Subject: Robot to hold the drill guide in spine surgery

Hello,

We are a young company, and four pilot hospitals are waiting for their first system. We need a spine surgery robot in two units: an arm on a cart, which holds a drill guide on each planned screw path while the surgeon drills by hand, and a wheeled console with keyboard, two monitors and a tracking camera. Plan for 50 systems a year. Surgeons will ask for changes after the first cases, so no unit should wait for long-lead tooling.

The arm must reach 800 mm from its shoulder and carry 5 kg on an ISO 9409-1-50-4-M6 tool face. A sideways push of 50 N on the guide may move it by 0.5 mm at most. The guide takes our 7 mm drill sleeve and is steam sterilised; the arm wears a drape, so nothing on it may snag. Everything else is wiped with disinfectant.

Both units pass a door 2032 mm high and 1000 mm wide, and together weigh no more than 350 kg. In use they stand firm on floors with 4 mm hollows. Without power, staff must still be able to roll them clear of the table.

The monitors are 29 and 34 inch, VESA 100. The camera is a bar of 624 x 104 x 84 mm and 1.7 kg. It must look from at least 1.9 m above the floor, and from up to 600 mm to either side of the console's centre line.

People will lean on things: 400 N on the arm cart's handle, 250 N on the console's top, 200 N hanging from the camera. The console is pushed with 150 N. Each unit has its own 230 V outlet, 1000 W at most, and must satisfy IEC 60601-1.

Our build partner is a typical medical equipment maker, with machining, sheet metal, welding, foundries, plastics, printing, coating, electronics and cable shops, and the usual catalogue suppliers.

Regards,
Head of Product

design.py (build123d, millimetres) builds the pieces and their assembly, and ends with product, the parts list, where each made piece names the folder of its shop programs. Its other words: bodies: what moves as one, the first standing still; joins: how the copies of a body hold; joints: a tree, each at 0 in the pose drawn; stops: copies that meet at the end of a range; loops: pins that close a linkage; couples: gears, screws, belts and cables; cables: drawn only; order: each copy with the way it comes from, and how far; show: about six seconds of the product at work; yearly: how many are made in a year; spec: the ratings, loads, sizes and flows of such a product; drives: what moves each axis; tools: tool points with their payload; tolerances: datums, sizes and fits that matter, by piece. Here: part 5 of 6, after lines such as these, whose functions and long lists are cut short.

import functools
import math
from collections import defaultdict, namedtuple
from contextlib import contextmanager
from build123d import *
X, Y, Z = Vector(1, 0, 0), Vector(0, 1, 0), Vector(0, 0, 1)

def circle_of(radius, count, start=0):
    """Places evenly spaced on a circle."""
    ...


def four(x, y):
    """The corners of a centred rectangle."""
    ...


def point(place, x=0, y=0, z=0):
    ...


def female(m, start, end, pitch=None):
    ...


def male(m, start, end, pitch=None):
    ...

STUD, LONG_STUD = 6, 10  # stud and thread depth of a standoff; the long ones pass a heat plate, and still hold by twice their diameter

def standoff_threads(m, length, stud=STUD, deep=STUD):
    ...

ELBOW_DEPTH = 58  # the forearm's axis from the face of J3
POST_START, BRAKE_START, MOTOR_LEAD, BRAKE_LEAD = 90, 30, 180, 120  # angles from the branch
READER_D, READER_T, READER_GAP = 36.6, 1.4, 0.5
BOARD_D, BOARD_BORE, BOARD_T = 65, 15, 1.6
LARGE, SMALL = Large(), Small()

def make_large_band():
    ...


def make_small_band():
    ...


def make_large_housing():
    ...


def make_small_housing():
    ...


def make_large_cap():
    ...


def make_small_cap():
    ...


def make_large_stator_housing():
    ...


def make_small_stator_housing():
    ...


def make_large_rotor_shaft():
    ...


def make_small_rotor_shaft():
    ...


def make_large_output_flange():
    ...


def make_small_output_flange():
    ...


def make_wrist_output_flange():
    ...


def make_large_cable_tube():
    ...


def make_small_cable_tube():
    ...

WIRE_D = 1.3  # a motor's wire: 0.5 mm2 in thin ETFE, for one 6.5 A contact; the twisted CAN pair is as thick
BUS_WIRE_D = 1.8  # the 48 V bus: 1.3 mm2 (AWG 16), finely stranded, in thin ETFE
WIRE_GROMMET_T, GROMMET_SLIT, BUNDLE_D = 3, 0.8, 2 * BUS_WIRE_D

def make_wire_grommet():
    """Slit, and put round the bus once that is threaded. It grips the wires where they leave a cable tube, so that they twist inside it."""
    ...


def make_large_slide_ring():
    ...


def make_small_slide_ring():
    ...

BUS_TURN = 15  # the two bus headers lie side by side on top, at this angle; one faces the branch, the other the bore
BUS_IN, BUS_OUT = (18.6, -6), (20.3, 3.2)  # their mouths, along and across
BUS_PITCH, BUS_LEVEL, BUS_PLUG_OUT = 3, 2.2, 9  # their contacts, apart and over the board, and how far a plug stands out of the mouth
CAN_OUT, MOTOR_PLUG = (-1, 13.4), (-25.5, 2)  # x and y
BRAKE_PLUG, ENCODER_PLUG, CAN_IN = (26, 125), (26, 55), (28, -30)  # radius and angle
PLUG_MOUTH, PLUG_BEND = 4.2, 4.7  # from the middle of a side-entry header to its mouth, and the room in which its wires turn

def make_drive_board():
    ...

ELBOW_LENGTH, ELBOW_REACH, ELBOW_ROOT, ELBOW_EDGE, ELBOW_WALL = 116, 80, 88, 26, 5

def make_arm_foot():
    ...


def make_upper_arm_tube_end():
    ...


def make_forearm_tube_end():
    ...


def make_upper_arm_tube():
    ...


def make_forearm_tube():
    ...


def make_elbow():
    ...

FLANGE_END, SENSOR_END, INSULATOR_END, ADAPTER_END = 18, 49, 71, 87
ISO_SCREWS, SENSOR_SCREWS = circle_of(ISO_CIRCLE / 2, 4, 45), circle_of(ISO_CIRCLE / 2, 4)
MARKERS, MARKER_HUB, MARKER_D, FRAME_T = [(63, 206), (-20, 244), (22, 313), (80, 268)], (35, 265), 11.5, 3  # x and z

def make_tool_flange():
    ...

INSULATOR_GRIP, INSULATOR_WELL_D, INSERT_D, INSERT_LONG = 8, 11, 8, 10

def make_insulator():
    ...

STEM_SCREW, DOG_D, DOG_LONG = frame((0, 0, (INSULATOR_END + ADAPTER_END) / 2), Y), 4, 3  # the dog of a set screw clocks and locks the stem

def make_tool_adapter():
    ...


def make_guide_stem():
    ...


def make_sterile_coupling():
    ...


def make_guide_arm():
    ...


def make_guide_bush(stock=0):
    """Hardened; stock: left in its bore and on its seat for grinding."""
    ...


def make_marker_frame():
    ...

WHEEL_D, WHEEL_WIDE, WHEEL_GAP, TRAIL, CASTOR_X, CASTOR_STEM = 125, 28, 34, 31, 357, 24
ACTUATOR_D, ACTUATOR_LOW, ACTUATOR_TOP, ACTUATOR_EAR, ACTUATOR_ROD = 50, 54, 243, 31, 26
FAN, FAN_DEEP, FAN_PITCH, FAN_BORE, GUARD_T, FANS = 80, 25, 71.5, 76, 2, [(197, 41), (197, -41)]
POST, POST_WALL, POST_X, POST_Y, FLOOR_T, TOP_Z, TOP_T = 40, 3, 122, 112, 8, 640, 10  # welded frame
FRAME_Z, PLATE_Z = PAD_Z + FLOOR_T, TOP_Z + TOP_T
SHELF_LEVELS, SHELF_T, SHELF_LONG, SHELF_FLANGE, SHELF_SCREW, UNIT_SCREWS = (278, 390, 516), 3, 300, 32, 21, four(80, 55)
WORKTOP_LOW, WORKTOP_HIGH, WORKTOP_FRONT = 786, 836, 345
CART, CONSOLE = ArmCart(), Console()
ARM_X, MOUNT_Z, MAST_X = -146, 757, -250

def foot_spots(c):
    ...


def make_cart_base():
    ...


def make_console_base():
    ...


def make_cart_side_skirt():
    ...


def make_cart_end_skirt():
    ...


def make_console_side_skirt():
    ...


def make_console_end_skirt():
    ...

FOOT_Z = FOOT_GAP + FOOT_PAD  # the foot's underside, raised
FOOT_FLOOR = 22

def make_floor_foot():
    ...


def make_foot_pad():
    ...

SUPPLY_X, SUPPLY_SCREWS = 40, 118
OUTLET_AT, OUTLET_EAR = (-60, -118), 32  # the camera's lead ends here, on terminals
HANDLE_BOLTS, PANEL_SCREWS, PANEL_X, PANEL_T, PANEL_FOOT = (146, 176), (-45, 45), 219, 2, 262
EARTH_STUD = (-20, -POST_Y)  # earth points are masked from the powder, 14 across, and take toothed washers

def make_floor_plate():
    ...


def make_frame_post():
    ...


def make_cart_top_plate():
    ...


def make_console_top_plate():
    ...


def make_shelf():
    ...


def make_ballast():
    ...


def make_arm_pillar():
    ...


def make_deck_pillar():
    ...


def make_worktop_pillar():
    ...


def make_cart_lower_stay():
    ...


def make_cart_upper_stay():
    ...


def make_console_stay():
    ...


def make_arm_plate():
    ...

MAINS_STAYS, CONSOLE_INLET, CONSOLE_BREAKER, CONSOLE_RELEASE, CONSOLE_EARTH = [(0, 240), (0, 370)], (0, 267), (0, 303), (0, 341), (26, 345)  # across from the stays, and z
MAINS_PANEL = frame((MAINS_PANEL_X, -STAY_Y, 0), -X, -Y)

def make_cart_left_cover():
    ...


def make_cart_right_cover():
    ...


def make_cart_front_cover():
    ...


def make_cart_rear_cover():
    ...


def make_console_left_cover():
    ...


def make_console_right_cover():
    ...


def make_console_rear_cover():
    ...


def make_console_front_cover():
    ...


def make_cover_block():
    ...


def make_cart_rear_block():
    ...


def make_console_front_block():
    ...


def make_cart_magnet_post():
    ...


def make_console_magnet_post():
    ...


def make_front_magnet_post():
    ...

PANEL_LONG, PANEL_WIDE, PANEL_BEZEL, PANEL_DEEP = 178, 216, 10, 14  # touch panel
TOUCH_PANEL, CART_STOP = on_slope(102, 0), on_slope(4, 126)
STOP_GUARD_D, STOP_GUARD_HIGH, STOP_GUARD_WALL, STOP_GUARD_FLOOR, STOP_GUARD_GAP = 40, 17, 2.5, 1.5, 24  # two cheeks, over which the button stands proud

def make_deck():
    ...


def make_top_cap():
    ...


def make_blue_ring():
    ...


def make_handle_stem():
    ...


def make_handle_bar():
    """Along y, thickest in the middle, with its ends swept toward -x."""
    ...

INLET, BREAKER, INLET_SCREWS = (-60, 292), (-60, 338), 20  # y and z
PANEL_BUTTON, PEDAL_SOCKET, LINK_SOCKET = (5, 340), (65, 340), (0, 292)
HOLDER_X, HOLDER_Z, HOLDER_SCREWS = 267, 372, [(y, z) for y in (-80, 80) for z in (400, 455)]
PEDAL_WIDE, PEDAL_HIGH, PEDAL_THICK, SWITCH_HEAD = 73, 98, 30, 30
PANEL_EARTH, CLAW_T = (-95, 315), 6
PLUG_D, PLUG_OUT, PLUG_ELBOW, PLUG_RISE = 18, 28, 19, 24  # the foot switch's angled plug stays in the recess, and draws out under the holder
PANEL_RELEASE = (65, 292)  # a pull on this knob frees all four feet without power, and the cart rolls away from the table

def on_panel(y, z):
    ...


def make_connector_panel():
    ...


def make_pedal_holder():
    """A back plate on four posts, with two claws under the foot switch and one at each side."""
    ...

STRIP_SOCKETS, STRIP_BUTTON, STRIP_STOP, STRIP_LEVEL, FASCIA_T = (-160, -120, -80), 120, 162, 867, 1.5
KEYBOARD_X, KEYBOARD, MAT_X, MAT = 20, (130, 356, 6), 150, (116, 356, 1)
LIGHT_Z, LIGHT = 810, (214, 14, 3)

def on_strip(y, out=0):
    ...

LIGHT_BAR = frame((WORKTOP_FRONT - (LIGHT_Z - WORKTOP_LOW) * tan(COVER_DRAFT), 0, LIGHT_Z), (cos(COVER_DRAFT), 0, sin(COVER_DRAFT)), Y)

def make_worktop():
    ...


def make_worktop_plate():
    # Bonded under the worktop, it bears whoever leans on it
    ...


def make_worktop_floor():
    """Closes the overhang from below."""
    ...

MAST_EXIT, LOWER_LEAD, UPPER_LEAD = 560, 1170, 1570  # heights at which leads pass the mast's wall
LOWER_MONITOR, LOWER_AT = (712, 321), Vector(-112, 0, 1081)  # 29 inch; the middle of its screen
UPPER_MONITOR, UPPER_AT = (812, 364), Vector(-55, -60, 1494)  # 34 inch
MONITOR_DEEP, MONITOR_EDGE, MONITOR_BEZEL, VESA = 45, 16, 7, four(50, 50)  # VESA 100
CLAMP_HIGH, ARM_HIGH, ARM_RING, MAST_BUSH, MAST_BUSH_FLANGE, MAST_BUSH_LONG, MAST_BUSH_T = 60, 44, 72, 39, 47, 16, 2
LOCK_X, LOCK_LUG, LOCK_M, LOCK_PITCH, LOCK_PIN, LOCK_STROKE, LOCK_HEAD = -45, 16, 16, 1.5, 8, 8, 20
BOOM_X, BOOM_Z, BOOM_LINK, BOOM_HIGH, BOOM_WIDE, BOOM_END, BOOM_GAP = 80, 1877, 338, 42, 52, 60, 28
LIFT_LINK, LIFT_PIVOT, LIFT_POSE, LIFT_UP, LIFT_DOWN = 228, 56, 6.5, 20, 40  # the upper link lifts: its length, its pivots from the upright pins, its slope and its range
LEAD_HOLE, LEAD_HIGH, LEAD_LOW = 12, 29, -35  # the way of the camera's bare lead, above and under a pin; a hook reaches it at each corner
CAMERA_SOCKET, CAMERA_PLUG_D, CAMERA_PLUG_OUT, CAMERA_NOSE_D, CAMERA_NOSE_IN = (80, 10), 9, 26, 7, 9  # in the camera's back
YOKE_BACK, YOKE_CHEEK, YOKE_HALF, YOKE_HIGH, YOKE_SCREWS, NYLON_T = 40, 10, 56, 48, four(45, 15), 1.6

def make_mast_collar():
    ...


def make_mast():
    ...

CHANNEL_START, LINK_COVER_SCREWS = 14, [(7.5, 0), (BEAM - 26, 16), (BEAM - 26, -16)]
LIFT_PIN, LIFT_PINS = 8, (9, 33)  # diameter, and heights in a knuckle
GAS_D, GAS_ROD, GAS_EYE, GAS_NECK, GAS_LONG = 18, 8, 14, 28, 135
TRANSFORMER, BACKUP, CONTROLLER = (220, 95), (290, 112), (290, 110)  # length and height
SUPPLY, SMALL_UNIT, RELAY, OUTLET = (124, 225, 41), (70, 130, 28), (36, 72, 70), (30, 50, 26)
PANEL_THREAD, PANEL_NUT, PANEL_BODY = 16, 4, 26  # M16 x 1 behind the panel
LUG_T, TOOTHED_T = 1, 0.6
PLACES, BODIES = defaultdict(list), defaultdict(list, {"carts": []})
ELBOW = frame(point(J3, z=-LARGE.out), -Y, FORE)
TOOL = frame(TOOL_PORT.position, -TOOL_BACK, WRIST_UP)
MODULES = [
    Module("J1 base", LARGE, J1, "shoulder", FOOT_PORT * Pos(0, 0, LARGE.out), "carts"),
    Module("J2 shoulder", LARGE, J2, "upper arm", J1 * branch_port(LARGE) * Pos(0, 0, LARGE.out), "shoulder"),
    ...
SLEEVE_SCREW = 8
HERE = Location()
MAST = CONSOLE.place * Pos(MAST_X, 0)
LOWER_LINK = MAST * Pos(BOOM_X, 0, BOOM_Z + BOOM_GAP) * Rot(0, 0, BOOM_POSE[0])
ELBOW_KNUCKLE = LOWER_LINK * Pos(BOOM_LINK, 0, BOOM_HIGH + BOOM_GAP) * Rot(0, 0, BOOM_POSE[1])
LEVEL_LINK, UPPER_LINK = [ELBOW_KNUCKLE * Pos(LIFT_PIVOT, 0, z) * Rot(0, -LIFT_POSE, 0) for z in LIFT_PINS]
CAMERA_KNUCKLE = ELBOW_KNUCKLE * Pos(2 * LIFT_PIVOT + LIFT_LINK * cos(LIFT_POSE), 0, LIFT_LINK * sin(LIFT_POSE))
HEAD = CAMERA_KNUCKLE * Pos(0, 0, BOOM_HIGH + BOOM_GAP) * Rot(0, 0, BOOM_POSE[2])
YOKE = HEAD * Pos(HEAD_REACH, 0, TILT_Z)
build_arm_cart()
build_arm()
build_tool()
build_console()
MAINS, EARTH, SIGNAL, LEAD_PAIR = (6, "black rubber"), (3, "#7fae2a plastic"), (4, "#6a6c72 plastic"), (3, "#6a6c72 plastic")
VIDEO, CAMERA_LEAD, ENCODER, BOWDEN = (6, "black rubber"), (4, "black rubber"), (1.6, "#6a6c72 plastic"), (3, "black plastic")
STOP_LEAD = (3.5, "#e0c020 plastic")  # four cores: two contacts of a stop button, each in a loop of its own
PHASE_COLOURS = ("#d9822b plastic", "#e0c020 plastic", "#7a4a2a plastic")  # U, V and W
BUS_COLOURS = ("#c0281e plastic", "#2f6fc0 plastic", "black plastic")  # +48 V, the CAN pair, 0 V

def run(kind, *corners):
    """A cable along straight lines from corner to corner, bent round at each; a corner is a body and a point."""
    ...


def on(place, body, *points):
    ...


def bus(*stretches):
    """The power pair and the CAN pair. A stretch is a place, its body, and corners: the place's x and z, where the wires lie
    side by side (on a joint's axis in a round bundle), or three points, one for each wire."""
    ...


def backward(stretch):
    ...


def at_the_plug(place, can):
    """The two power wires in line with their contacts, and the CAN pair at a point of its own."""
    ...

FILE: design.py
def down_the_tube(m):
    """From the plugs that face the bore, in a slack loop, to the output flange. The wires twist along the tube, and a full turn takes 0.3 mm out of the loop."""
    s, level, (x, y) = m.size, m.size.board + BOARD_T + BUS_LEVEL, CAN_OUT
    facing, end = Rot(0, 0, BUS_TURN + 180), BUS_PLUG_OUT - BUS_OUT[0]
    plugs = [at_the_plug(Pos(end + out, -BUS_OUT[1], level), point(facing.inverse(), x, y - 2.5 - out, level)) for out in (0, 2.2)]
    return [(m.case * facing, m.housed, [*plugs, (0, level + 3.5)]), (m.out, m.turned, [(0, -s.out - s.web - WIRE_GROMMET_T - 1)])]

def out_of_the_branch(m):
    """The power pair through the board's notch and the CAN pair from under it, past the motor, into the side branch."""
    s, level, under, (x, y) = m.size, m.size.board + BOARD_T + BUS_LEVEL, m.size.board - 5, circle_of(CAN_IN[0], 1, CAN_IN[1])[0]
    gap, end = s.can / 2 + 2.8, Rot(0, 0, BUS_TURN) * Pos(BUS_IN[0] + BUS_PLUG_OUT, BUS_IN[1], level)
    plugs = [at_the_plug(end, (x, y, under)), at_the_plug(end * Pos(4 * BUS_WIRE_D, 0), (gap - 2, 0, under))]
    return (m.case, m.housed, [*plugs, (gap, s.can_end + 4), (gap, 0)])


def wire_the_arm():
    tubes, branches = [down_the_tube(m) for m in MODULES], [out_of_the_branch(m) for m in MODULES]
    controller = [(-CONTROLLER[0] / 2, SHELF_LEVELS[2] + 90), (-160, SHELF_LEVELS[2] + 90), (-160, PLATE_Z + 20), (ARM_X, MOUNT_Z - 30)]
    bus(*tubes[0], (HERE, "carts", controller[::-1]))
    bus(*tubes[1], backward(branches[0]))
    bus(branches[1], backward(branches[2]))
    bus(*tubes[2], (ELBOW, "forearm", [(0, -ELBOW_DEPTH), (ELBOW_REACH, -ELBOW_DEPTH)]), backward(branches[3]))
    bus(*tubes[3], backward(branches[4]))
    bus(*tubes[4], backward(branches[5]))
    bus(*tubes[5], (TOOL, "tool", [(0, FLANGE_END - 3)]))
    for m in MODULES:
        s, plug = m.size, m.size.board - 3
        mouth, level = PLUG_MOUTH - MOTOR_PLUG[0], s.board - 1
        for k, colour in enumerate(PHASE_COLOURS, -1):
            for twin in (-0.5, 0.5) if s is LARGE else (0,):  # the large motors take both contacts of a pole
                x, y, contact = s.lead_radius - 0.5 + twin * WIRE_D, k * WIRE_D, 4 * k + 2 * twin - MOTOR_PLUG[1]
                round_the_rim = [(x, y, s.brake_end + 5), (x, contact, level)] if s is LARGE else [(x, y, s.can_end + 4), (mouth + PLUG_BEND, y, s.brake_end + 3), (mouth + PLUG_BEND, contact, level)]
                run((WIRE_D, colour), *on(m.case * Rot(0, 0, MOTOR_LEAD), m.housed, (x, y, s.stack_end + s.winding), *round_the_rim, (mouth, contact, level)))
        for k, colour in ((1, BUS_COLOURS[0]), (-1, BUS_COLOURS[2])):
            run((1.2, colour), *on(m.case * Rot(0, 0, BRAKE_LEAD), m.housed, (s.brake / 2 - 2, k, s.brake_end), (s.brake / 2 - 2, k, s.brake_end + 4.5), (BRAKE_PLUG[0], k, plug)))
        run(ENCODER, *on(m.case * Rot(0, 0, ENCODER_PLUG[1]), m.housed, (READER_D / 2, 0, s.reader + READER_T / 2), (ENCODER_PLUG[0], 0, plug)))


def pair(c, across, *points):
    """A red and a black wire, side by side."""
    for k, colour in ((1, BUS_COLOURS[0]), (-1, BUS_COLOURS[2])):
        run((1.8, colour), *on(c.place, "carts", *(tuple(Vector(p) + across * 0.9 * k) for p in points)))


BOWDEN_Z = 228  # over the foot driver, and under the lowest shelf
STOP_RISER = (-BACKUP[0] / 2 - 14, 74)  # the stop circuit's way down to the feet's relay
TO_STOP_RELAY = [(*STOP_RISER, FRAME_Z + 58), (-10, STOP_RISER[1], FRAME_Z + 58), (-10, POST_Y - RELAY[0] / 2, FRAME_Z + 58)]


def wire_a_cart(c):
    def lay(kind, *points):
        run(kind, *on(c.place, "carts", *points))

    low, middle, high = SHELF_LEVELS
    end, loop, box = BACKUP[0] / 2, BACKUP[0] / 2 + 28, SMALL_UNIT[0] / 2
    side, face, spots = (1, on_panel(0, 0), (INLET, BREAKER, PANEL_RELEASE, PANEL_EARTH)) if c is CART else (-1, MAINS_PANEL, (CONSOLE_INLET, CONSOLE_BREAKER, CONSOLE_RELEASE, CONSOLE_EARTH))
    (terminals, y, inlet), (_, _, breaker), knob, stud = [point(face, *spot, -PANEL_BODY) for spot in spots]
    bend = terminals - side * 24
    lay(MAINS, (terminals, y + 6, inlet), (bend, y + 6, inlet), (bend, y + 6, breaker), (terminals, y + 6, breaker))
    lay(MAINS, (terminals, y - 6, breaker), (terminals - side * 40, y - 6, breaker), (side * (end - 10), -62, breaker), (side * TRANSFORMER[0] / 2, -62, breaker))
    lay(LEAD_PAIR, (terminals, y, breaker + 7), (side * (end + 16), -48, breaker + 7), (side * (end + 16), -48, middle + 20), (side * end, -48, middle + 20))  # remote off
    lay(SIGNAL, (end, -30, middle + 90), (end + 20, -30, middle + 90), (end + 20, -30, high + 30), (end, -30, high + 30))  # mains failed, battery low, shut down
    barrel, turn = stud.X + side * (PANEL_BODY - PANEL_T - 3), terminals - side * 20
    lay(EARTH, (barrel, stud.Y, stud.Z - 18), (barrel, stud.Y, stud.Z - 30), (turn, stud.Y, stud.Z - 30), (turn, y - 14, inlet - 6), (terminals, y - 10, inlet - 6))
    for (x, v), (du, dv) in zip(foot_spots(c), four(2.5, 2.5)):
        drop, lane, inward = side * (end + 14) + du if c is CART else -end - 55 + du, knob.Y + dv if c is CART else dv - 70, -math.copysign(1, v)
        between_posts = [(math.copysign(end + 20, x), -inward * 70, BOWDEN_Z)] * (c is CONSOLE)
        lay(BOWDEN, (terminals, knob.Y + dv, knob.Z - du), (drop, lane, knob.Z - du), (drop, lane, BOWDEN_Z), *between_posts, (x, v + inward * 48, BOWDEN_Z), (x, v + inward * ACTUATOR_D / 2, BOWDEN_Z))
    lug = (EARTH_STUD[0] + 18, EARTH_STUD[1], FRAME_Z + TOOTHED_T + 2.5)
    lay(EARTH, (terminals, y - 8, inlet), (side * 166, -76, inlet), (side * 166, -76, 225), (side * 60, -80, 225), (60, -80, lug[2] + 14), (30, lug[1], lug[2]), lug)
    lay(MAINS, (-TRANSFORMER[0] / 2, 62, low + 50), (-loop, 62, low + 50), (-loop, 62, middle + 30), (-end, 62, middle + 30))
    lay(MAINS, (-end, 62, middle + 85), (-loop, 62, middle + 85), (-loop, 62, high + 25), (-end, 62, high + 25))
    lay(MAINS, (-end, 40, middle + 12), (-loop, 40, middle + 12), (-loop, 40, FRAME_Z + 16), (-box, 40, FRAME_Z + 16))
    lay(SIGNAL, (-end, -62, high + 12), (-loop, -62, high + 12), (-loop, -62, FRAME_Z + 16), (-box, -50, FRAME_Z + 16))
    for x, y in foot_spots(c):
        sx, sy = math.copysign(1, x), math.copysign(1, y)
        pair(c, Z, (sx * box, sy * 25, FRAME_Z + 22), (sx * 110, sy * 25, FRAME_Z + 22), (x, y - sy * 55, 212), (x, y - sy * ACTUATOR_D / 2, 212))
        lay(LEAD_PAIR, (sx * box, sy * 31, FRAME_Z + 22), (sx * 110, sy * 31, FRAME_Z + 22), (x, y - sy * 48, 203), (x, y - sy * ACTUATOR_D / 2, 203))
    lay(MAINS, (20, 40, FRAME_Z + SMALL_UNIT[2]), (20, 40, FRAME_Z + 55), (20, POST_Y - RELAY[0] / 2, FRAME_Z + 55))
    for x, y in FANS:
        pair(c, Z, (box, y / 4, FRAME_Z + 10), (x - FAN, y / 4, FRAME_Z + 10), (x - FAN / 2, y / 2, FRAME_Z + 10))
    return lay


def wire_the_arm_cart():
    lay, (_, middle, high) = wire_a_cart(CART), SHELF_LEVELS
    end, riser, supply = CONTROLLER[0] / 2, -165, SUPPLY_X - SUPPLY[0] / 2
    lay(MAINS, (-end, -16, middle + 60), (riser - 10, -16, middle + 60), (riser - 10, -16, high + 20), (riser + 4, -16, TOP_Z - 20), (riser + 4, -16, PLATE_Z + 22), (supply, -16, PLATE_Z + 22))
    for y, colour in ((11, BUS_COLOURS[0]), (16, BUS_COLOURS[2])):
        lay((4, colour), (supply, y, PLATE_Z + 14), (riser + 3, y, PLATE_Z + 14), (riser + 3, y, high + 70), (-end, y, high + 70))
    back, under = point(TOUCH_PANEL, -50, 0, -PANEL_DEEP), point(CART_STOP, z=STOP_GUARD_FLOOR - PANEL_BODY)
    lay(SIGNAL, (-end, -8, high + 80), (riser + 3, -8, high + 80), (riser + 3, -8, PLATE_Z + 56), (back.X - 16, -8, PLATE_Z + 56), (back.X, -8, back.Z))
    lay(STOP_LEAD, (-end, 6, high + 98), (riser + 6, 6, high + 98), (riser + 6, 6, PLATE_Z + 48), (under.X - 24, 6, PLATE_Z + 48), (under.X - 24, under.Y, PLATE_Z + 48), tuple(under))
    for k, (y, z) in enumerate((PANEL_BUTTON, PEDAL_SOCKET, LINK_SOCKET)):
        x, up = end + 14 + 6 * k, high + 20 + 12 * k
        lay(LEAD_PAIR, (PANEL_X + PANEL_T - PANEL_BODY, y, z), (x, y, z), (x, y, up), (end, y, up))
    lay(STOP_LEAD, (-end, STOP_RISER[1], high + 50), (*STOP_RISER, high + 50), *TO_STOP_RELAY)
    head, (x, y, z) = HOLDER_Z + PEDAL_HIGH + 18, point(on_panel(*PEDAL_SOCKET), 0, PLUG_RISE, PLUG_ELBOW)
    lay(SIGNAL, (x, y, z), (x, y, z + 14), (x, 0, head - 40), (x, 0, head), (HOLDER_X, 0, head))


def wire_the_console():
    lay, (_, middle, high) = wire_a_cart(CONSOLE), SHELF_LEVELS
    end, switch, top, under = CONTROLLER[0] / 2, SUPPLY_X - SMALL_UNIT[0] / 2, high + CONTROLLER[1], WORKTOP_HIGH - 30
    lay(MAINS, (-end, -35, middle + 60), (-end - 28, -35, middle + 60), (-end - 28, -35, TOP_Z - 7), (-100, -35, TOP_Z - 7), (-60, -35, PLATE_Z + 14), (switch, -35, PLATE_Z + 14))
    lay(SIGNAL, (-80, 35, top), (-80, 35, PLATE_Z + 14), (switch, 35, PLATE_Z + 14))
    lay(LEAD_PAIR, (-40, 0, top), (-40, 0, under - 60), (KEYBOARD_X, 0, under - 20), (KEYBOARD_X, 0, WORKTOP_HIGH))
    pair(CONSOLE, Y, (-50, 15, top), (-50, 15, under - 30), (150, 0, LIGHT_Z), tuple(point(LIGHT_BAR, z=-30)), tuple(LIGHT_BAR.position))
    for k, y in enumerate((*STRIP_SOCKETS, STRIP_BUTTON)):
        back, behind, rise = point(on_strip(y, FASCIA_T - PANEL_BODY)), point(on_strip(y, -PANEL_BODY - 18)), math.copysign(45, y) + 5 * (k % 3 - 1)
        lay(LEAD_PAIR, tuple(back), tuple(behind), (behind.X, y, under), (-120, rise, PLATE_Z + 30), (-120, rise, top))
    ends = ((STRIP_STOP, FASCIA_T), (STRIP_STOP, -40), (STRIP_SOCKETS[2] + 4, -40), (STRIP_SOCKETS[2] + 4, FASCIA_T))
    lay(STOP_LEAD, *(tuple(point(on_strip(y, out - PANEL_BODY))) for y, out in ends))
    back, behind = point(on_strip(STRIP_STOP - 4, FASCIA_T - PANEL_BODY)), point(on_strip(STRIP_STOP - 4, -PANEL_BODY - 18))
    lay(STOP_LEAD, tuple(back), tuple(behind), (behind.X, behind.Y, under), (-120, 55, PLATE_Z + 30), (-120, 55, TOP_Z - 7), (*STOP_RISER, TOP_Z - 7), *TO_STOP_RELAY)

    def up_the_mast(x, y, z):
        return on(CONSOLE.place, "carts", (-end, y, MAST_EXIT), (MAST_X + x, y, MAST_EXIT), (MAST_X + x, y, z))

    run(VIDEO, *up_the_mast(-4, 4.5, LOWER_LEAD - 60), *on(CONSOLE.place, "carts", (MAST_X - 4, 0, LOWER_LEAD), (LOWER_AT.X - MONITOR_DEEP, 0, LOWER_LEAD)))
    back = UPPER_AT.X - MONITOR_DEEP
    run(VIDEO, *up_the_mast(-4, -4.5, UPPER_LEAD - 60), *on(CONSOLE.place, "carts", (MAST_X - 4, 0, UPPER_LEAD), (MAST_X + 45, 0, UPPER_LEAD)),
        *on(CONSOLE.place, "upper monitor", (MAST_X + 70, -30, UPPER_LEAD + 70), (back - 30, UPPER_AT.Y, UPPER_LEAD + 15), (back, UPPER_AT.Y, UPPER_LEAD + 15)))
    boom = on(MAST, "carts", (-5, 4, UPPER_LEAD + 60), (-5, 0, BOOM_Z + LEAD_LOW), (BOOM_X, 0, BOOM_Z + LEAD_LOW))
    between_pins, beside_spring = sum(LIFT_PINS) / 2, GAS_D / 2 + 3.5
    boom += on(LOWER_LINK, "lower boom", (0, 0, LEAD_HIGH), (BOOM_END + CHANNEL_START, 0, LEAD_HIGH), (BOOM_LINK - BOOM_END, 0, 5), (BOOM_LINK, 0, 5))
    boom += on(ELBOW_KNUCKLE, "elbow knuckle", (0, 0, LEAD_HIGH), (BOOM_END / 2, 0, LEAD_HIGH), (LIFT_PIVOT, 0, between_pins + 2))
    boom += on(UPPER_LINK, "upper boom", (34, 0, -10), (70, beside_spring, -10), (LIFT_LINK - 60, beside_spring, -16), (LIFT_LINK - 26, 0, -16))
    boom += on(CAMERA_KNUCKLE, "camera knuckle", (-LIFT_PIVOT, 0, between_pins - 1), (-BOOM_END / 2, 0, 5), (0, 0, 5))
    plug = YOKE_BACK - CAMERA_PLUG_OUT
    boom += on(HEAD, "camera head", (0, 0, LEAD_HIGH), (0, 45, LEAD_HIGH), (50, CAMERA_SOCKET[0], LEAD_HIGH + 30)) + on(YOKE, "camera", (plug - 30, *CAMERA_SOCKET), (plug, *CAMERA_SOCKET))
    (x, y), z = OUTLET_AT, PLATE_Z + OUTLET[2] / 2
    lay(SIGNAL, (x + OUTLET[0] / 2, y, z), (-20, y, z), (-20, -55, z), (switch, -55, z))
    run(CAMERA_LEAD, *on(CONSOLE.place, "carts", (x - OUTLET[0] / 2, y, z), (-110, y, z), (-110, -20, z), (-110, 0, TOP_Z - 7), (-end - 30, 0, TOP_Z - 7), (-end - 30, 0, MAST_EXIT + 6),
                         (MAST_X - 10, 0, MAST_EXIT + 6), (MAST_X - 10, 0, UPPER_LEAD - 30)), *boom)


wire_the_arm()
wire_the_arm_cart()
wire_the_console()


# ======================================================================================================
# Parts list
# ======================================================================================================

AL, CAST_AL, S235, STAINLESS, ABS = "aluminium 6061-T6", "aluminium A356", "mild steel S235", "stainless steel 304", "ABS V0"
WHITE, BOOM_WHITE, ARM_GREY, CAP_GREY = "#f1f1f5 plastic", "#e6e7eb paint", "#dcdde2 paint", "#c3c4ca paint"
BASE_GREY, SKIRT_GREY = "#a4a6ab paint", "#b4b6bb paint"

LARGE_GEAR = "hollow-shaft strain wave gearbox with crossed roller bearing, high-torque series, size 25, ratio 100, 87 N m"
SMALL_GEAR = "hollow-shaft strain wave gearbox with crossed roller bearing, high-torque series, size 14, ratio 100, 10 N m"
LARGE_MOTOR = "frameless torque motor 85 x 18, bore 51, 48 V, 1.9 N m, 11 A, peak 5.7 N m"
SMALL_MOTOR = "frameless torque motor 50 x 8, bore 28, 48 V, 0.25 N m, 2.5 A, peak 0.75 N m"
LARGE_BRAKE = "spring-applied brake 80 x 16, 2.5 N m, 48 V 10 W, with hand release"
SMALL_BRAKE = "spring-applied brake 50 x 12, 0.3 N m, 48 V 5 W"
LARGE_ENCODER = "dual absolute magnetic encoder kit, 19 bit, two heads a ring, bores 25 and 18, 3.3 V"
SMALL_ENCODER = "dual absolute magnetic encoder kit, 17 bit, two heads a ring, bores 15 and 10, 3.3 V"
CASTOR = "twin-wheel medical castor 125 with brake, M12 stem, 150 kg"
ACTUATOR = "in-line linear actuator 24 V 40 W, 1500 N, 25 mm stroke, self-locking, with end switches, load cell and quick release by cable"
FOOT_SWITCH = "three-pedal medical foot switch 24 V 1 A"
SMALL_MONITOR, LARGE_MONITOR = "medical monitor 29 inch, VESA 100, USB-C 20 V 40 W", "medical monitor 34 inch, VESA 100, USB-C 20 V 55 W"
TRACKER = "stereo infrared tracking camera, power over Ethernet 48 V 25 W, 9 mm push-pull socket"
GAS_SPRING = "friction gas spring 8/18 with eyes, 245 long, 80 stroke, 350 N, self-locking to 150 N either way"
TORQUE_HINGE = "one-way torque hinge insert 18 with flange and knurled 8 mm shaft, 2.4 N m, free the other way"
PLUNGER = "index plunger with rest position, M16 x 1.5 x 44, hardened pin 8, stroke 8, spring 8 to 25 N"
UNIT_THREADS = [female(5, (x, y, 0), (x, y, 10)) for x, y in UNIT_SCREWS]
PANEL_THREADS = [male(PANEL_THREAD, (0, 0, 0), (0, 0, -12), 1)]


def output_threads(s):
    return [female(s.gear_m, (x, y, -s.out), (x, y, 1.5 * s.gear_m - s.out)) for x, y in circle_of(s.output_circle / 2, s.gear_count)]


def input_threads(s):
    return [female(s.input_m, (x, y, s.input_end), (x, y, s.input_end - 4.8)) for x, y in circle_of(s.input_circle / 2, 6)]


def made(folder, material, finish):
    return {"folder": folder, "material": material, "finish": finish}


PIECES = {
    "Cart base": made("cart_base", CAST_AL, BASE_GREY),
    "Ballast": made("ballast", S235, "dark grey paint"),
    "Cart side skirt": made("cart_side_skirt", "steel DC01", SKIRT_GREY),
    "Cart end skirt": made("cart_end_skirt", "steel DC01", SKIRT_GREY),
    "Floor foot": made("floor_foot", AL, "aluminium"),
    "Foot pad": made("foot_pad", "rubber", "black rubber"),
    "Floor plate": made("floor_plate", S235, "dark grey paint"),
    "Frame post": made("frame_post", S235, "dark grey paint"),
    "Cart top plate": made("cart_top_plate", S235, "dark grey paint"),
    "Cart lower stay": made("cart_lower_stay", S235, "dark grey paint"),
    "Cart upper stay": made("cart_upper_stay", S235, "dark grey paint"),
    "Arm pillar": made("arm_pillar", AL, "aluminium"),
    "Deck pillar": made("deck_pillar", AL, "aluminium"),
    "Shelf": made("shelf", "aluminium 5052-H32", "aluminium"),
    "Connector panel": made("connector_panel", "steel DC01", SKIRT_GREY),
    "Pedal holder": made("pedal_holder", "PETG", WHITE),
    "Cart left cover": made("cart_left_cover", ABS, WHITE),
    "Cover block": made("cover_block", "ABS", WHITE),
    "Cart magnet post": made("cart_magnet_post", "ABS", WHITE),
    "Cart right cover": made("cart_right_cover", ABS, WHITE),
    "Cart rear cover": made("cart_rear_cover", ABS, WHITE),
    "Cart rear block": made("cart_rear_block", "ABS", WHITE),
    "Handle stem": made("handle_stem", AL, "#b4b5ba paint"),
    "Handle bar": made("handle_bar", CAST_AL, "#b4b5ba paint"),
    "Arm plate": made("arm_plate", AL, "aluminium"),
    "Arm foot": made("arm_foot", AL, ARM_GREY),
    "Deck": made("deck", ABS, "#b4b5ba paint"),
    "Top cap": made("top_cap", "PETG", "#a2a3a9 paint"),
    "Blue ring": made("blue_ring", "acetal (POM)", "#2f3f9e plastic"),
    "Cart front cover": made("cart_front_cover", ABS, WHITE),
    "Large rotor shaft": made("large_rotor_shaft", "steel C45", "steel"),
    "Large stator housing": made("large_stator_housing", AL, "aluminium"),
    "Large housing": made("large_housing", CAST_AL, ARM_GREY),
    "Large slide ring": made("large_slide_ring", "acetal (POM)", "#b9bac0 plastic"),
    "Large output flange": made("large_output_flange", AL, "aluminium"),
    "Large cable tube": made("large_cable_tube", AL, "aluminium"),
    "Wire grommet": made("wire_grommet", "rubber EPDM", "black rubber"),
    "Drive board": made("drive_board", "FR4", "#1d6b3a plastic"),
    "Large cap": made("large_cap", "ABS", CAP_GREY),
    "Upper arm tube": made("upper_arm_tube", AL, ARM_GREY),
    "Upper arm tube end": made("upper_arm_tube_end", AL, ARM_GREY),
    "Large band": made("large_band", "silicone", "#c9cad0 plastic"),
    "Elbow": made("elbow", CAST_AL, ARM_GREY),
    "Forearm tube": made("forearm_tube", AL, ARM_GREY),
    "Forearm tube end": made("forearm_tube_end", AL, ARM_GREY),
    "Small band": made("small_band", "silicone", "#c9cad0 plastic"),
    "Small rotor shaft": made("small_rotor_shaft", "steel C45", "steel"),
    "Small stator housing": made("small_stator_housing", AL, "aluminium"),
    "Small housing": made("small_housing", CAST_AL, ARM_GREY),
    "Small slide ring": made("small_slide_ring", "acetal (POM)", "#b9bac0 plastic"),
    "Wrist output flange": made("wrist_output_flange", AL, ARM_GREY),
    "Small cable tube": made("small_cable_tube", AL, "aluminium"),
    "Small cap": made("small_cap", "ABS", CAP_GREY),
    "Small output flange": made("small_output_flange", AL, "aluminium"),
    "Tool flange": made("tool_flange", AL, ARM_GREY),
    "Insulator": made("insulator", "acetal (POM)", "#f1f1f5 plastic"),
    "Tool adapter": made("tool_adapter", AL, "#e4e5ea paint"),
    "Guide stem": made("guide_stem", STAINLESS, "stainless steel"),
    "Sterile coupling": made("sterile_coupling", STAINLESS, "stainless steel"),
    "Guide arm": made("guide_arm", STAINLESS, "stainless steel"),
    "Guide bush": made("guide_bush", "stainless steel 420", "stainless steel"),
    "Marker frame": made("marker_frame", STAINLESS, "stainless steel"),
    "Console base": made("console_base", CAST_AL, BASE_GREY),
    "Console side skirt": made("console_side_skirt", "steel DC01", SKIRT_GREY),
    "Console end skirt": made("console_end_skirt", "steel DC01", SKIRT_GREY),
    "Console top plate": made("console_top_plate", S235, "dark grey paint"),
    "Console stay": made("console_stay", S235, "dark grey paint"),
    "Mast collar": made("mast_collar", AL, "aluminium"),
    "Mast": made("mast", S235, BOOM_WHITE),
    "Console front cover": made("console_front_cover", ABS, WHITE),
    "Console front block": made("console_front_block", "ABS", WHITE),
    "Front magnet post": made("front_magnet_post", "ABS", WHITE),
    "Worktop plate": made("worktop_plate", "aluminium 5052-H32", "aluminium"),
    "Worktop pillar": made("worktop_pillar", AL, "aluminium"),
    "Worktop": made("worktop", ABS, WHITE),
    "Worktop floor": made("worktop_floor", ABS, WHITE),
    "Console left cover": made("console_left_cover", ABS, WHITE),
    "Console magnet post": made("console_magnet_post", "ABS", WHITE),
    "Console right cover": made("console_right_cover", ABS, WHITE),
    "Console rear cover": made("console_rear_cover", ABS, WHITE),
    "Button strip": made("button_strip", ABS, WHITE),
    "Strip fascia": made("strip_fascia", ABS, "#b9bac0 plastic"),
    "Work mat": made("work_mat", "rubber EPDM", "#b4b5ba plastic"),
    "Monitor clamp": made("monitor_clamp", AL, BOOM_WHITE),
    "Monitor plate": made("monitor_plate", AL, "#b4b5ba paint"),
    "Mast reducer": made("mast_reducer", AL, BOOM_WHITE),
    "Upper mast": made("upper_mast", S235, "nickel"),
    "Monitor arm": made("monitor_arm", AL, BOOM_WHITE),
    "Retaining collar": made("retaining_collar", AL, BOOM_WHITE),
    "Monitor carrier": made("monitor_carrier", AL, "#b4b5ba paint"),
    "Side handle": made("side_handle", "aluminium 6063-T6", "aluminium"),
    "Boom bracket": made("boom_bracket", AL, BOOM_WHITE),
    "Lower boom link": made("lower_boom_link", AL, BOOM_WHITE),
    "Boom pin": made("boom_pin", "alloy steel 42CrMo4", "nickel"),
    "Friction washer": made("friction_washer", "acetal (POM)", "black plastic"),
    "Upper boom link": made("upper_boom_link", AL, BOOM_WHITE),
    "Link cover": made("link_cover", "aluminium 5052-H32", BOOM_WHITE),
    "Camera head": made("camera_head", AL, BOOM_WHITE),
    "Camera yoke": made("camera_yoke", AL, BOOM_WHITE),
    "Camera grip": made("camera_grip", AL, "#b4b5ba paint"),
    "Spring race": made("spring_race", STAINLESS, "stainless steel"),
    "Large board carrier": made("large_board_carrier", AL, "aluminium"),
    "Large cap gasket": made("large_cap_gasket", "foam", "#85868b plastic"),
    "Small board carrier": made("small_board_carrier", AL, "aluminium"),
    "Small cap gasket": made("small_cap_gasket", "foam", "#85868b plastic"),
    "Heat plate": made("heat_plate", AL, "aluminium"),
    "Shelf runner": made("shelf_runner", S235, "dark grey paint"),
    "Deck collar": made("deck_collar", "rubber EPDM", "#b4b5ba plastic"),
    "Mast seal": made("mast_seal", "rubber EPDM", WHITE),
    "Elbow knuckle": made("elbow_knuckle", AL, BOOM_WHITE),
    "Camera knuckle": made("camera_knuckle", AL, BOOM_WHITE),
    "Level link": made("level_link", AL, BOOM_WHITE),
    "Lift bush": made("lift_bush", "acetal (POM)", WHITE),
    "Recess roof": made("recess_roof", "steel DC01", SKIRT_GREY),
    "Mains panel": made("mains_panel", "steel DC01", SKIRT_GREY),
    "Panel stay": made("panel_stay", S235, "dark grey paint"),
    "Actuator case": {"bought": ACTUATOR, "finish": "aluminium", "material": "aluminium", "grams": 850},
    "Actuator rod": {"bought": ACTUATOR, "finish": "stainless steel", "material": "stainless steel", "grams": 300, "threads": [male(12, (0, 0, FOOT_Z + FOOT_FLOOR), (0, 0, FOOT_Z + FOOT_FLOOR - 12))]},
    "Castor tyre": {"bought": CASTOR, "finish": "#66676c plastic", "material": "polyurethane", "grams": 90},
    "Castor stem": {"bought": CASTOR, "finish": "zinc steel", "material": "steel", "grams": 220, "threads": [male(12, (0, 0, 0), (0, 0, CASTOR_STEM))]},
    "Castor hood": {"bought": CASTOR, "finish": "#85868b plastic", "material": "PA6", "grams": 380},
    "Castor wheels": {"bought": CASTOR, "finish": "#f4f4f7 plastic", "material": "PA6", "grams": 380},
    "Fan guard": {"bought": "finger guard for an 80 mm fan", "finish": "black plastic", "material": "plastic"},
    "Fan": {"bought": "fan 80 x 25, 24 V 2 W", "finish": "black plastic", "material": "plastic", "grams": 85},
    "Air filter": {"bought": "washable air filter mat G3, 180 x 100 x 8, on self-adhesive hook tape", "finish": "#55565a plastic", "material": "foam", "grams": 6},
    "Cart edge trim": {"bought": "rubber edge trim for 10 mm plate, 310 long", "finish": "black rubber", "material": "rubber"},
    "Foot driver": {"bought": "control box for four actuators with load cells and two fans, 230 V to 24 V 10 A, motor supply led out for a stop relay", "finish": "#c3c4ca plastic", "material": "plastic", "grams": 450},
    "Stop relay": {"bought": "two-channel safety relay 24 V 3 W in a case, two guided contacts of 16 A in series", "finish": "#e0c020 plastic", "material": "plastic", "grams": 250},
    "Toothed washer": {"bought": "serrated lock washer DIN 6798 A 5.3, zinc-plated", "finish": "zinc steel", "material": "steel"},
    "Earth lug": {"bought": "ring terminal M5 for 2.5 mm2", "finish": "tin", "material": "copper", "grams": 2},
    "Clinch nut M5": {"bought": "CLINCH M5"},
    "Isolating transformer": {"bought": "medical isolating transformer 230 V 1000 VA in a case, with fuses", "finish": "zinc steel", "material": "steel", "grams": 11000, "threads": UNIT_THREADS},

    "Backup supply": {"bought": "uninterruptible power supply 230 V 1000 VA, with sealed lead battery, remote on-off input and signal port", "finish": "black paint", "material": "steel", "grams": 12000, "threads": UNIT_THREADS},
    "Robot controller": {"bought": "robot controller 230 V 120 W, with CAN master, two-channel stop relay with instant and 0.5 s delayed contacts, 48 V 25 A contactor, 12 A fuse and brake resistor", "finish": "dark grey paint", "material": "steel", "grams": 6500, "threads": UNIT_THREADS},
    "Power supply": {"bought": "enclosed medical power supply 230 V to 48 V 21 A 1000 W", "finish": "aluminium", "material": "aluminium", "grams": 1900},
    "Clinch nut M4": {"bought": "CLINCH M4"},
    "Clinch nut M3": {"bought": "CLINCH M3"},
    "Nut M5": {"bought": "ISO4032 M5"},
    "Mains inlet": {"bought": "IEC 60320 C14 inlet 250 V 10 A, screwed", "finish": "black plastic", "material": "plastic", "grams": 20},
    "Circuit breaker": {"bought": "two-pole rocker circuit breaker 250 V 10 A with auxiliary contact, screwed", "finish": "#2f8fd0 plastic", "material": "plastic", "grams": 30},
    "Power button": {"bought": "lit push button switch 16 mm, 24 V 1 A", "finish": "#9fd0b0 plastic", "material": "plastic", "grams": 15, "threads": PANEL_THREADS},
    "Release knob": {"bought": "pull knob for four Bowden cables, for a 16 mm hole", "finish": "#b4b5ba plastic", "material": "plastic", "grams": 30, "threads": PANEL_THREADS},
    "Ring nut": {"bought": "panel nut M16 x 1", "finish": "nickel", "material": "brass", "grams": 4, "threads": [female(PANEL_THREAD, (0, 0, 0), (0, 0, -PANEL_NUT), 1)]},
    "Panel socket": {"bought": "sealed circular panel socket 16 mm, 8 poles, 24 V 2 A", "finish": "nickel", "material": "brass", "grams": 20, "threads": PANEL_THREADS},
    "Magnet": {"bought": "MAGNET 20x5"},
    "Foot switch": {"bought": FOOT_SWITCH, "finish": "#e4e5ea plastic", "material": "plastic", "grams": 700},
    "Amber pedal": {"bought": FOOT_SWITCH, "finish": "#8a6a22 plastic", "material": "plastic", "grams": 110},
    "Blue pedal": {"bought": FOOT_SWITCH, "finish": "#1f2878 plastic", "material": "plastic", "grams": 110},
    "Black pedal": {"bought": FOOT_SWITCH, "finish": "#1c1c20 plastic", "material": "plastic", "grams": 110},
    "Touch panel": {"bought": "touch panel 10 inch, 24 V 12 W", "finish": "#2a2a2e plastic", "material": "glass", "grams": 650},
    "Stop button": {"bought": "emergency stop switch 16 mm, four break contacts, 24 V 3 A", "finish": "#c0281e plastic", "material": "plastic", "grams": 25, "threads": PANEL_THREADS},
    "Large reducer case": {"bought": LARGE_GEAR, "finish": "steel", "material": "steel", "grams": 1428},
    "Large reducer output": {"bought": LARGE_GEAR, "finish": "steel", "material": "steel", "grams": 420, "threads": output_threads(LARGE)},
    "Large reducer input": {"bought": LARGE_GEAR, "finish": "steel", "material": "steel", "grams": 200, "threads": input_threads(LARGE)},
    "Large motor rotor": {"bought": LARGE_MOTOR, "finish": "nickel", "material": "steel", "grams": 155},
    "Large bearing inner ring": {"bought": "BEARING 6805"},
    "Large bearing outer ring": {"bought": "BEARING 6805"},
    "Large bearing spring": {"bought": "wave spring washer 31 x 36.4 x 0.5, for a 37 mm bore, 2.3 high when free, 60 N at its fitted 1.2", "finish": "steel", "material": "spring steel", "flexible": True},
    "Large stator stack": {"bought": LARGE_MOTOR, "finish": "blackened steel", "material": "steel", "grams": 250},
    "Large stator winding": {"bought": LARGE_MOTOR, "finish": "copper", "material": "copper", "grams": 84},
    "Large brake": {"bought": LARGE_BRAKE, "finish": "blackened steel", "material": "steel", "grams": 330},
    "Large brake disc": {"bought": LARGE_BRAKE, "finish": "steel", "material": "steel", "grams": 60},
    "Large motor encoder ring": {"bought": LARGE_ENCODER, "finish": "blackened steel", "material": "steel", "grams": 10},
    "Large tube bush": {"bought": "plain bush 18 x 21 x 8, plastic", "finish": "#d8c98a plastic", "material": "plastic"},
    "Large output encoder ring": {"bought": LARGE_ENCODER, "finish": "blackened steel", "material": "steel", "grams": 8},
    "Large encoder reader": {"bought": LARGE_ENCODER, "finish": "black plastic", "material": "plastic", "grams": 4},
    "Large lip seal": {"bought": "axial lip seal 94 x 102 x 2.5, FKM", "finish": "black rubber", "material": "rubber"},
    "Heat pad": {"bought": "thermal gap pad 14 x 20 x 1.5, 6 W/mK, insulating, self-adhesive", "finish": "#85868b plastic", "material": "silicone"},
    "Board grommet": {"bought": "split rubber cable sleeve for a 15 mm hole, bore 3.6", "finish": "black rubber", "material": "rubber"},
    "Small reducer case": {"bought": SMALL_GEAR, "finish": "steel", "material": "steel", "grams": 483},
    "Small reducer output": {"bought": SMALL_GEAR, "finish": "steel", "material": "steel", "grams": 142, "threads": output_threads(SMALL)},
    "Small reducer input": {"bought": SMALL_GEAR, "finish": "steel", "material": "steel", "grams": 74, "threads": input_threads(SMALL)},
    "Small motor rotor": {"bought": SMALL_MOTOR, "finish": "nickel", "material": "steel", "grams": 33},
    "Small bearing inner ring": {"bought": "BEARING 6802"},
    "Small bearing outer ring": {"bought": "BEARING 6802"},
    "Small bearing spring": {"bought": "wave spring washer 19.5 x 23.4 x 0.3, for a 24 mm bore, 30 N", "finish": "steel", "material": "spring steel", "flexible": True},
    "Small stator stack": {"bought": SMALL_MOTOR, "finish": "blackened steel", "material": "steel", "grams": 40},
    "Small stator winding": {"bought": SMALL_MOTOR, "finish": "copper", "material": "copper", "grams": 18},
    "Small brake": {"bought": SMALL_BRAKE, "finish": "blackened steel", "material": "steel", "grams": 105},
    "Small brake disc": {"bought": SMALL_BRAKE, "finish": "steel", "material": "steel", "grams": 20},
    "Small motor encoder ring": {"bought": SMALL_ENCODER, "finish": "blackened steel", "material": "steel", "grams": 10},
    "Small tube bush": {"bought": "plain bush 10 x 12 x 6, plastic", "finish": "#d8c98a plastic", "material": "plastic"},
    "Small output encoder ring": {"bought": SMALL_ENCODER, "finish": "blackened steel", "material": "steel", "grams": 8},
    "Small encoder reader": {"bought": SMALL_ENCODER, "finish": "black plastic", "material": "plastic", "grams": 4},
    "Small lip seal": {"bought": "axial lip seal 58 x 66 x 2.5, FKM", "finish": "black rubber", "material": "rubber"},
    "Force sensor": {"bought": "six-axis force sensor 500 N, 20 N m, 48 V 3 W, with guiding button", "finish": "#18181b paint", "material": "aluminium", "grams": 300, "threads": [female(6, (x, y, SENSOR_END), (x, y, SENSOR_END - 9)) for x, y in SENSOR_SCREWS]},
    "Threaded insert": {"bought": "threaded insert M5 in M8 x 10, stainless", "finish": "stainless steel", "material": "stainless steel", "threads": [male(INSERT_D, (0, 0, 0), (0, 0, -INSERT_LONG)), female(5, (0, 0, 0), (0, 0, -INSERT_LONG))]},
    "Compression sleeve": {"bought": "compression limiter 6.4 x 9 x 8, knurled, stainless", "finish": "stainless steel", "material": "stainless steel"},
    "Marker": {"bought": "retro-reflective marker sphere 11.5 on an M3 post", "finish": "#9a9ba0 plastic", "material": "plastic", "grams": 2, "threads": [male(3, (0, 0, 0), (0, 0, -FRAME_T))]},
    "Thumb screw M5x16": {"bought": "knurled thumb screw M5 x 16, stainless", "finish": "stainless steel", "material": "stainless steel", "threads": [male(5, (0, 0, 0), (0, 0, -16))]},
    "Drill sleeve": {"bought": "surgical drill sleeve 7 x 150 with 2.5 mm trocar wire", "finish": "stainless steel", "material": "stainless steel", "grams": 45},
    "Thumb screw M4x8": {"bought": "knurled thumb screw M4 x 8, stainless", "finish": "stainless steel", "material": "stainless steel", "threads": [male(4, (0, 0, 0), (0, 0, -SLEEVE_SCREW))]},
    "Console edge trim": {"bought": "rubber edge trim for 10 mm plate, 480 long", "finish": "black rubber", "material": "rubber"},
    "Computer": {"bought": "medical computer 230 V 350 W", "finish": "dark grey paint", "material": "steel", "grams": 7500, "threads": UNIT_THREADS},
    "Network switch": {"bought": "network switch, five ports with power over Ethernet, 230 V 60 W", "finish": "dark grey paint", "material": "steel", "grams": 400},
    "Large grommet": {"bought": "rubber cable sleeve grommet for a 25 mm hole, bore 19", "finish": "black rubber", "material": "rubber"},
    "Light bar": {"bought": "LED status light bar 24 V 2 W, blue", "finish": "#2848a8 plastic", "material": "plastic", "grams": 15},
    "Keyboard": {"bought": "sealed medical keyboard, USB 5 V 0.5 W", "finish": "#c9cad0 plastic", "material": "plastic", "grams": 450},
    "Grommet": {"bought": "split rubber cable sleeve grommet for a 15 mm hole, bore 7", "finish": "black rubber", "material": "rubber"},
    "Lower monitor": {"bought": SMALL_MONITOR, "finish": "#141416 plastic", "material": "plastic", "grams": 3800, "threads": [female(4, (u, v, 0), (u, v, 10)) for u, v in VESA]},
    "Lower screen": {"bought": SMALL_MONITOR, "finish": "#07090d plastic", "material": "glass", "grams": 1000},
    "Short stop pin": {"bought": "hardened dowel pin 8 m6 x 20, steel, ISO 8734", "finish": "steel", "material": "hardened steel, 60 HRC"},
    "Mast bush": {"bought": "flanged plain bush 35 x 39 x 16, flange 47, plastic", "finish": "#55565a plastic", "material": "plastic"},
    "Mast spring washer": {"bought": "wave spring washer 36 x 47 x 0.4, for a 35 mm shaft, 80 N", "finish": "steel", "material": "spring steel", "flexible": True},
    "Upper monitor": {"bought": LARGE_MONITOR, "finish": "#141416 plastic", "material": "plastic", "grams": 4800, "threads": [female(4, (u, v, 0), (u, v, 10)) for u, v in VESA]},
    "Upper screen": {"bought": LARGE_MONITOR, "finish": "#07090d plastic", "material": "glass", "grams": 1400},
    "Cable liner": {"bought": "rubber cable sleeve without flange for a 12 mm hole, bore 10", "finish": "black rubber", "material": "rubber"},
    "Hole plug": {"bought": "rubber plug for a 12 mm hole", "finish": "#85868b plastic", "material": "rubber"},
    "Boom bush": {"bought": "flanged composite bush 20 x 23 x 21.5, flange 30", "finish": "tin", "material": "steel"},
    "Long stop pin": {"bought": "hardened dowel pin 8 m6 x 40, steel, ISO 8734", "finish": "steel", "material": "hardened steel, 60 HRC"},
    "Boom spring washer": {"bought": "disc spring 40 x 20.4 x 1.5, series B of DIN 2093, 2.65 high when free, 2600 N at its fitted 1.8", "finish": "steel", "material": "spring steel"},
    "Shim": {"bought": "shim ring DIN 988 20 x 28 x 0.5", "finish": "steel", "material": "steel"},
    "Circlip": {"bought": "shaft circlip DIN 471 20 x 1.2, groove 19 x 1.3", "finish": "blackened steel", "material": "spring steel", "flexible": True},
    "Gas spring tube": {"bought": GAS_SPRING, "finish": "black paint", "material": "steel", "grams": 95},
    "Gas spring rod": {"bought": GAS_SPRING, "finish": "chrome", "material": "steel", "grams": 60},
    "Level bush": {"bought": "plain composite bush 8 x 10 x 4", "finish": "tin", "material": "steel"},
    "Level pin": {"bought": "hardened dowel pin 8 m6 x 40, steel, ISO 8734", "finish": "steel", "material": "hardened steel, 60 HRC"},
    "Lift pin": {"bought": "hardened dowel pin 8 m6 x 50, steel, ISO 8734", "finish": "steel", "material": "hardened steel, 60 HRC"},
    "Small grommet": {"bought": "split rubber cable sleeve grommet for a 12 mm hole, bore 4", "finish": "black rubber", "material": "rubber"},
    "Camera body": {"bought": TRACKER, "finish": "#f1f1f5 plastic", "material": "plastic", "grams": 1250, "threads": [female(4, (u, v, 0), (u, v, 10)) for u, v in YOKE_SCREWS]},
    "Camera face": {"bought": TRACKER, "finish": "#c3c4ca plastic", "material": "plastic", "grams": 50},
    "Camera window": {"bought": TRACKER, "finish": "#0c0c0e plastic", "material": "plastic", "grams": 200},
    "Nylon washer": {"bought": "polyamide thrust washer 8.4 x 32 x 1.6", "finish": "black plastic", "material": "plastic"},
    "Tilt bush": {"bought": "plain composite bush 8 x 10 x 10", "finish": "tin", "material": "steel"},
    "Tilt pin": {"bought": "hardened dowel pin 8 m6 x 30, steel, ISO 8734", "finish": "steel", "material": "hardened steel, 60 HRC"},
    "Torque hinge case": {"bought": TORQUE_HINGE, "finish": "zinc steel", "material": "steel", "grams": 45},
    "Torque hinge shaft": {"bought": TORQUE_HINGE, "finish": "steel", "material": "hardened steel, 60 HRC", "grams": 16},
    "Pan spring washer": {"bought": "wave spring washer 21 x 28 x 0.5, for a 20 mm shaft, 150 N", "finish": "steel", "material": "spring steel", "flexible": True},
    "Plunger body": {"bought": PLUNGER, "finish": "stainless steel", "material": "stainless steel", "grams": 75, "threads": [male(LOCK_M, (0, 0, 0), (0, 0, -ARM_HIGH), LOCK_PITCH)]},
    "Plunger pin": {"bought": PLUNGER, "finish": "black plastic", "material": "hardened steel", "grams": 45},
    "Camera plug": {"bought": "push-pull cable plug 9 mm, 8 poles, 48 V 2 A, for a 4 mm lead", "finish": "nickel", "material": "brass", "grams": 10},
    "Lead outlet": {"bought": "shielded Ethernet outlet in a case, RJ45 jack and eight insulation-displacement terminals, 48 V 1 A", "finish": "#c3c4ca plastic", "material": "plastic", "grams": 45},
    "Pedal plug": {"bought": "sealed angled cable plug for a 16 mm socket, 8 poles, 24 V 2 A", "finish": "black plastic", "material": "plastic", "grams": 25},
    "Stop guard": {"bought": "guard with two cheeks for a 16 mm emergency stop", "finish": "#b9babf plastic", "material": "plastic", "grams": 5},
    "Cap screw M2.5x16": {"bought": "ISO4762 M2.5x16"},
    "Cap screw M3x6": {"bought": "ISO4762 M3x6"},
    "Cap screw M3x8": {"bought": "ISO4762 M3x8"},
    "Cap screw M3x10": {"bought": "ISO4762 M3x10"},
    "Cap screw M3x16": {"bought": "ISO4762 M3x16"},
    "Cap screw M3x20": {"bought": "ISO4762 M3x20"},
    "Cap screw M3x25": {"bought": "ISO4762 M3x25"},
    "Cap screw M4x8": {"bought": "ISO4762 M4x8"},
    "Cap screw M4x12": {"bought": "ISO4762 M4x12"},
    "Cap screw M4x14": {"bought": "ISO4762 M4x14"},
    "Cap screw M4x16": {"bought": "ISO4762 M4x16"},
    "Cap screw M4x20": {"bought": "ISO4762 M4x20"},
    "Cap screw M4x25": {"bought": "ISO4762 M4x25"},
    "Cap screw M4x35": {"bought": "ISO4762 M4x35"},
    "Cap screw M5x8": {"bought": "ISO4762 M5x8"},
    "Cap screw M5x10": {"bought": "ISO4762 M5x10"},
    "Cap screw M5x16": {"bought": "ISO4762 M5x16"},
    "Cap screw M5x20": {"bought": "ISO4762 M5x20"},
    "Cap screw M6x16": {"bought": "ISO4762 M6x16"},
    "Cap screw M6x20": {"bought": "ISO4762 M6x20"},
    "Cap screw M6x30": {"bought": "ISO4762 M6x30"},
    "Cap screw M6x45": {"bought": "ISO4762 M6x45"},
    "Cap screw M6x60": {"bought": "ISO4762 M6x60"},
    "Cap screw M8x20": {"bought": "ISO4762 M8x20"},
    "Cap screw M8x30": {"bought": "ISO4762 M8x30"},
    "Cap screw M10x20": {"bought": "ISO4762 M10x20"},
    "Cap screw M10x25": {"bought": "ISO4762 M10x25"},
    "Cap screw M10x35": {"bought": "ISO4762 M10x35"},
    "Cap screw M10x65": {"bought": "ISO4762 M10x65"},
    "Button screw M3x6": {"bought": "ISO7380 M3x6"},
    "Button screw M3x8": {"bought": "ISO7380 M3x8"},
    "Button screw M5x12": {"bought": "ISO7380 M5x12"},
    "Sunk screw M3x10": {"bought": "ISO10642 M3x10"},
    "Sunk screw M4x12": {"bought": "ISO10642 M4x12"},
    "Sunk screw M4x16": {"bought": "ISO10642 M4x16"},
    "Sunk screw M5x12": {"bought": "ISO10642 M5x12"},
    "Sunk screw M6x16": {"bought": "ISO10642 M6x16"},
    "Sunk screw M6x25": {"bought": "ISO10642 M6x25"},
    "Sunk screw M8x35": {"bought": "ISO10642 M8x35"},
    "Set screw M6x8": {"bought": "ISO4026 M6x8"},
    "Set screw M6x16": {"bought": "ISO4026 M6x16"},
    "Set screw M6x25": {"bought": "set screw with dog point M6 x 25, stainless, ISO 4028", "finish": "stainless steel", "material": "stainless steel", "threads": [male(6, (0, 0, 0), (0, 0, DOG_LONG - 25))]},
    "Set screw M8x12": {"bought": "ISO4026 M8x12"},
    "Dowel 3x8": {"bought": "ISO2338 3x8"},
    "Dowel 3x10": {"bought": "ISO2338 3x10"},
    "Dowel 4x8": {"bought": "ISO2338 4x8"},
    "Dowel 4x12": {"bought": "ISO2338 4x12"},
    "Dowel 6x14": {"bought": "ISO2338 6x14"},
    "Dowel 8x20": {"bought": "ISO2338 8x20"},
    "Standoff M3x8": {"bought": "hexagon standoff M3 x 8, male and female", "finish": "nickel", "material": "brass", "threads": standoff_threads(3, 8)},
    "Standoff M3x10": {"bought": "hexagon standoff M3 x 10, male and female, stud 10 long", "finish": "nickel", "material": "brass", "threads": standoff_threads(3, 10, stud=LONG_STUD)},
    "Standoff M3x35": {"bought": "hexagon standoff M3 x 35, 6 across flats, male and female, tapped 10 deep, aluminium", "finish": "aluminium", "material": "aluminium", "threads": standoff_threads(3, 35, deep=LONG_STUD)},
    "Standoff M4x60": {"bought": "hexagon standoff M4 x 60, male and female", "finish": "nickel", "material": "brass", "threads": standoff_threads(4, 60)},
}


def copies(name, piece):
    return [place * piece for place in PLACES[name]]


if __name__ == "__main__":
    assembly = Compound(children=[
        *copies("Cart base", make_cart_base()),  # Cart base
        *copies("Ballast", make_ballast()),  # Ballast
        *copies("Cart side skirt", make_cart_side_skirt()),  # Cart side skirt
        *copies("Cart end skirt", make_cart_end_skirt()),  # Cart end skirt
        *copies("Floor foot", make_floor_foot()),  # Floor foot
        *copies("Foot pad", make_foot_pad()),  # Foot pad
        *copies("Floor plate", make_floor_plate()),  # Floor plate
        *copies("Frame post", make_frame_post()),  # Frame post
        *copies("Cart top plate", make_cart_top_plate()),  # Cart top plate
        *copies("Cart lower stay", make_cart_lower_stay()),  # Cart lower stay
        *copies("Cart upper stay", make_cart_upper_stay()),  # Cart upper stay
        *copies("Arm pillar", make_arm_pillar()),  # Arm pillar
        *copies("Deck pillar", make_deck_pillar()),  # Deck pillar
        *copies("Shelf", make_shelf()),  # Shelf
        *copies("Connector panel", make_connector_panel()),  # Connector panel
        *copies("Pedal holder", make_pedal_holder()),  # Pedal holder
        *copies("Cart left cover", make_cart_left_cover()),  # Cart left cover
        *copies("Cover block", make_cover_block()),  # Cover block
        *copies("Cart magnet post", make_cart_magnet_post()),  # Cart magnet post
        *copies("Cart right cover", make_cart_right_cover()),  # Cart right cover
        *copies("Cart rear cover", make_cart_rear_cover()),  # Cart rear cover
        *copies("Cart rear block", make_cart_rear_block()),  # Cart rear block
        *copies("Handle stem", make_handle_stem()),  # Handle stem
        *copies("Handle bar", make_handle_bar()),  # Handle bar
        *copies("Arm plate", make_arm_plate()),  # Arm plate
        *copies("Arm foot", make_arm_foot()),  # Arm foot
        *copies("Deck", make_deck()),  # Deck
        *copies("Top cap", make_top_cap()),  # Top cap
        *copies("Blue ring", make_blue_ring()),  # Blue ring
        *copies("Cart front cover", make_cart_front_cover()),  # Cart front cover
        *copies("Large rotor shaft", make_large_rotor_shaft()),  # Large rotor shaft
        *copies("Large stator housing", make_large_stator_housing()),  # Large stator housing
        *copies("Large housing", make_large_housing()),  # Large housing
        *copies("Large slide ring", make_large_slide_ring()),  # Large slide ring
        *copies("Large output flange", make_large_output_flange()),  # Large output flange
        *copies("Large cable tube", make_large_cable_tube()),  # Large cable tube
        *copies("Wire grommet", make_wire_grommet()),  # Wire grommet
        *copies("Drive board", make_drive_board()),  # Drive board
        *copies("Large cap", make_large_cap()),  # Large cap
        *copies("Upper arm tube", make_upper_arm_tube()),  # Upper arm tube
        *copies("Upper arm tube end", make_upper_arm_tube_end()),  # Upper arm tube end
        *copies("Large band", make_large_band()),  # Large band
        *copies("Elbow", make_elbow()),  # Elbow
        *copies("Forearm tube", make_forearm_tube()),  # Forearm tube
        *copies("Forearm tube end", make_forearm_tube_end()),  # Forearm tube end
        *copies("Small band", make_small_band()),  # Small band
        *copies("Small rotor shaft", make_small_rotor_shaft()),  # Small rotor shaft
        *copies("Small stator housing", make_small_stator_housing()),  # Small stator housing
        *copies("Small housing", make_small_housing()),  # Small housing
        *copies("Small slide ring", make_small_slide_ring()),  # Small slide ring
        *copies("Wrist output flange", make_wrist_output_flange()),  # Wrist output flange
        *copies("Small cable tube", make_small_cable_tube()),  # Small cable tube
        *copies("Small cap", make_small_cap()),  # Small cap
        *copies("Small output flange", make_small_output_flange()),  # Small output flange
        *copies("Tool flange", make_tool_flange()),  # Tool flange
        *copies("Insulator", make_insulator()),  # Insulator
        *copies("Tool adapter", make_tool_adapter()),  # Tool adapter
        *copies("Guide stem", make_guide_stem()),  # Guide stem
        *copies("Sterile coupling", make_sterile_coupling()),  # Sterile coupling
        *copies("Guide arm", make_guide_arm()),  # Guide arm
        *copies("Guide bush", make_guide_bush()),  # Guide bush
        *copies("Marker frame", make_marker_frame()),  # Marker frame
        *copies("Console base", make_console_base()),  # Console base
        *copies("Console side skirt", make_console_side_skirt()),  # Console side skirt
        *copies("Console end skirt", make_console_end_skirt()),  # Console end skirt
        *copies("Console top plate", make_console_top_plate()),  # Console top plate
        *copies("Console stay", make_console_stay()),  # Console stay
        *copies("Mast collar", make_mast_collar()),  # Mast collar
        *copies("Mast", make_mast()),  # Mast
        *copies("Console front cover", make_console_front_cover()),  # Console front cover
        *copies("Console front block", make_console_front_block()),  # Console front block
        *copies("Front magnet post", make_front_magnet_post()),  # Front magnet post
        *copies("Worktop plate", make_worktop_plate()),  # Worktop plate
        *copies("Worktop pillar", make_worktop_pillar()),  # Worktop pillar
        *copies("Worktop", make_worktop()),  # Worktop
        *copies("Worktop floor", make_worktop_floor()),  # Worktop floor
        *copies("Console left cover", make_console_left_cover()),  # Console left cover
        *copies("Console magnet post", make_console_magnet_post()),  # Console magnet post
        *copies("Console right cover", make_console_right_cover()),  # Console right cover
        *copies("Console rear cover", make_console_rear_cover()),  # Console rear cover
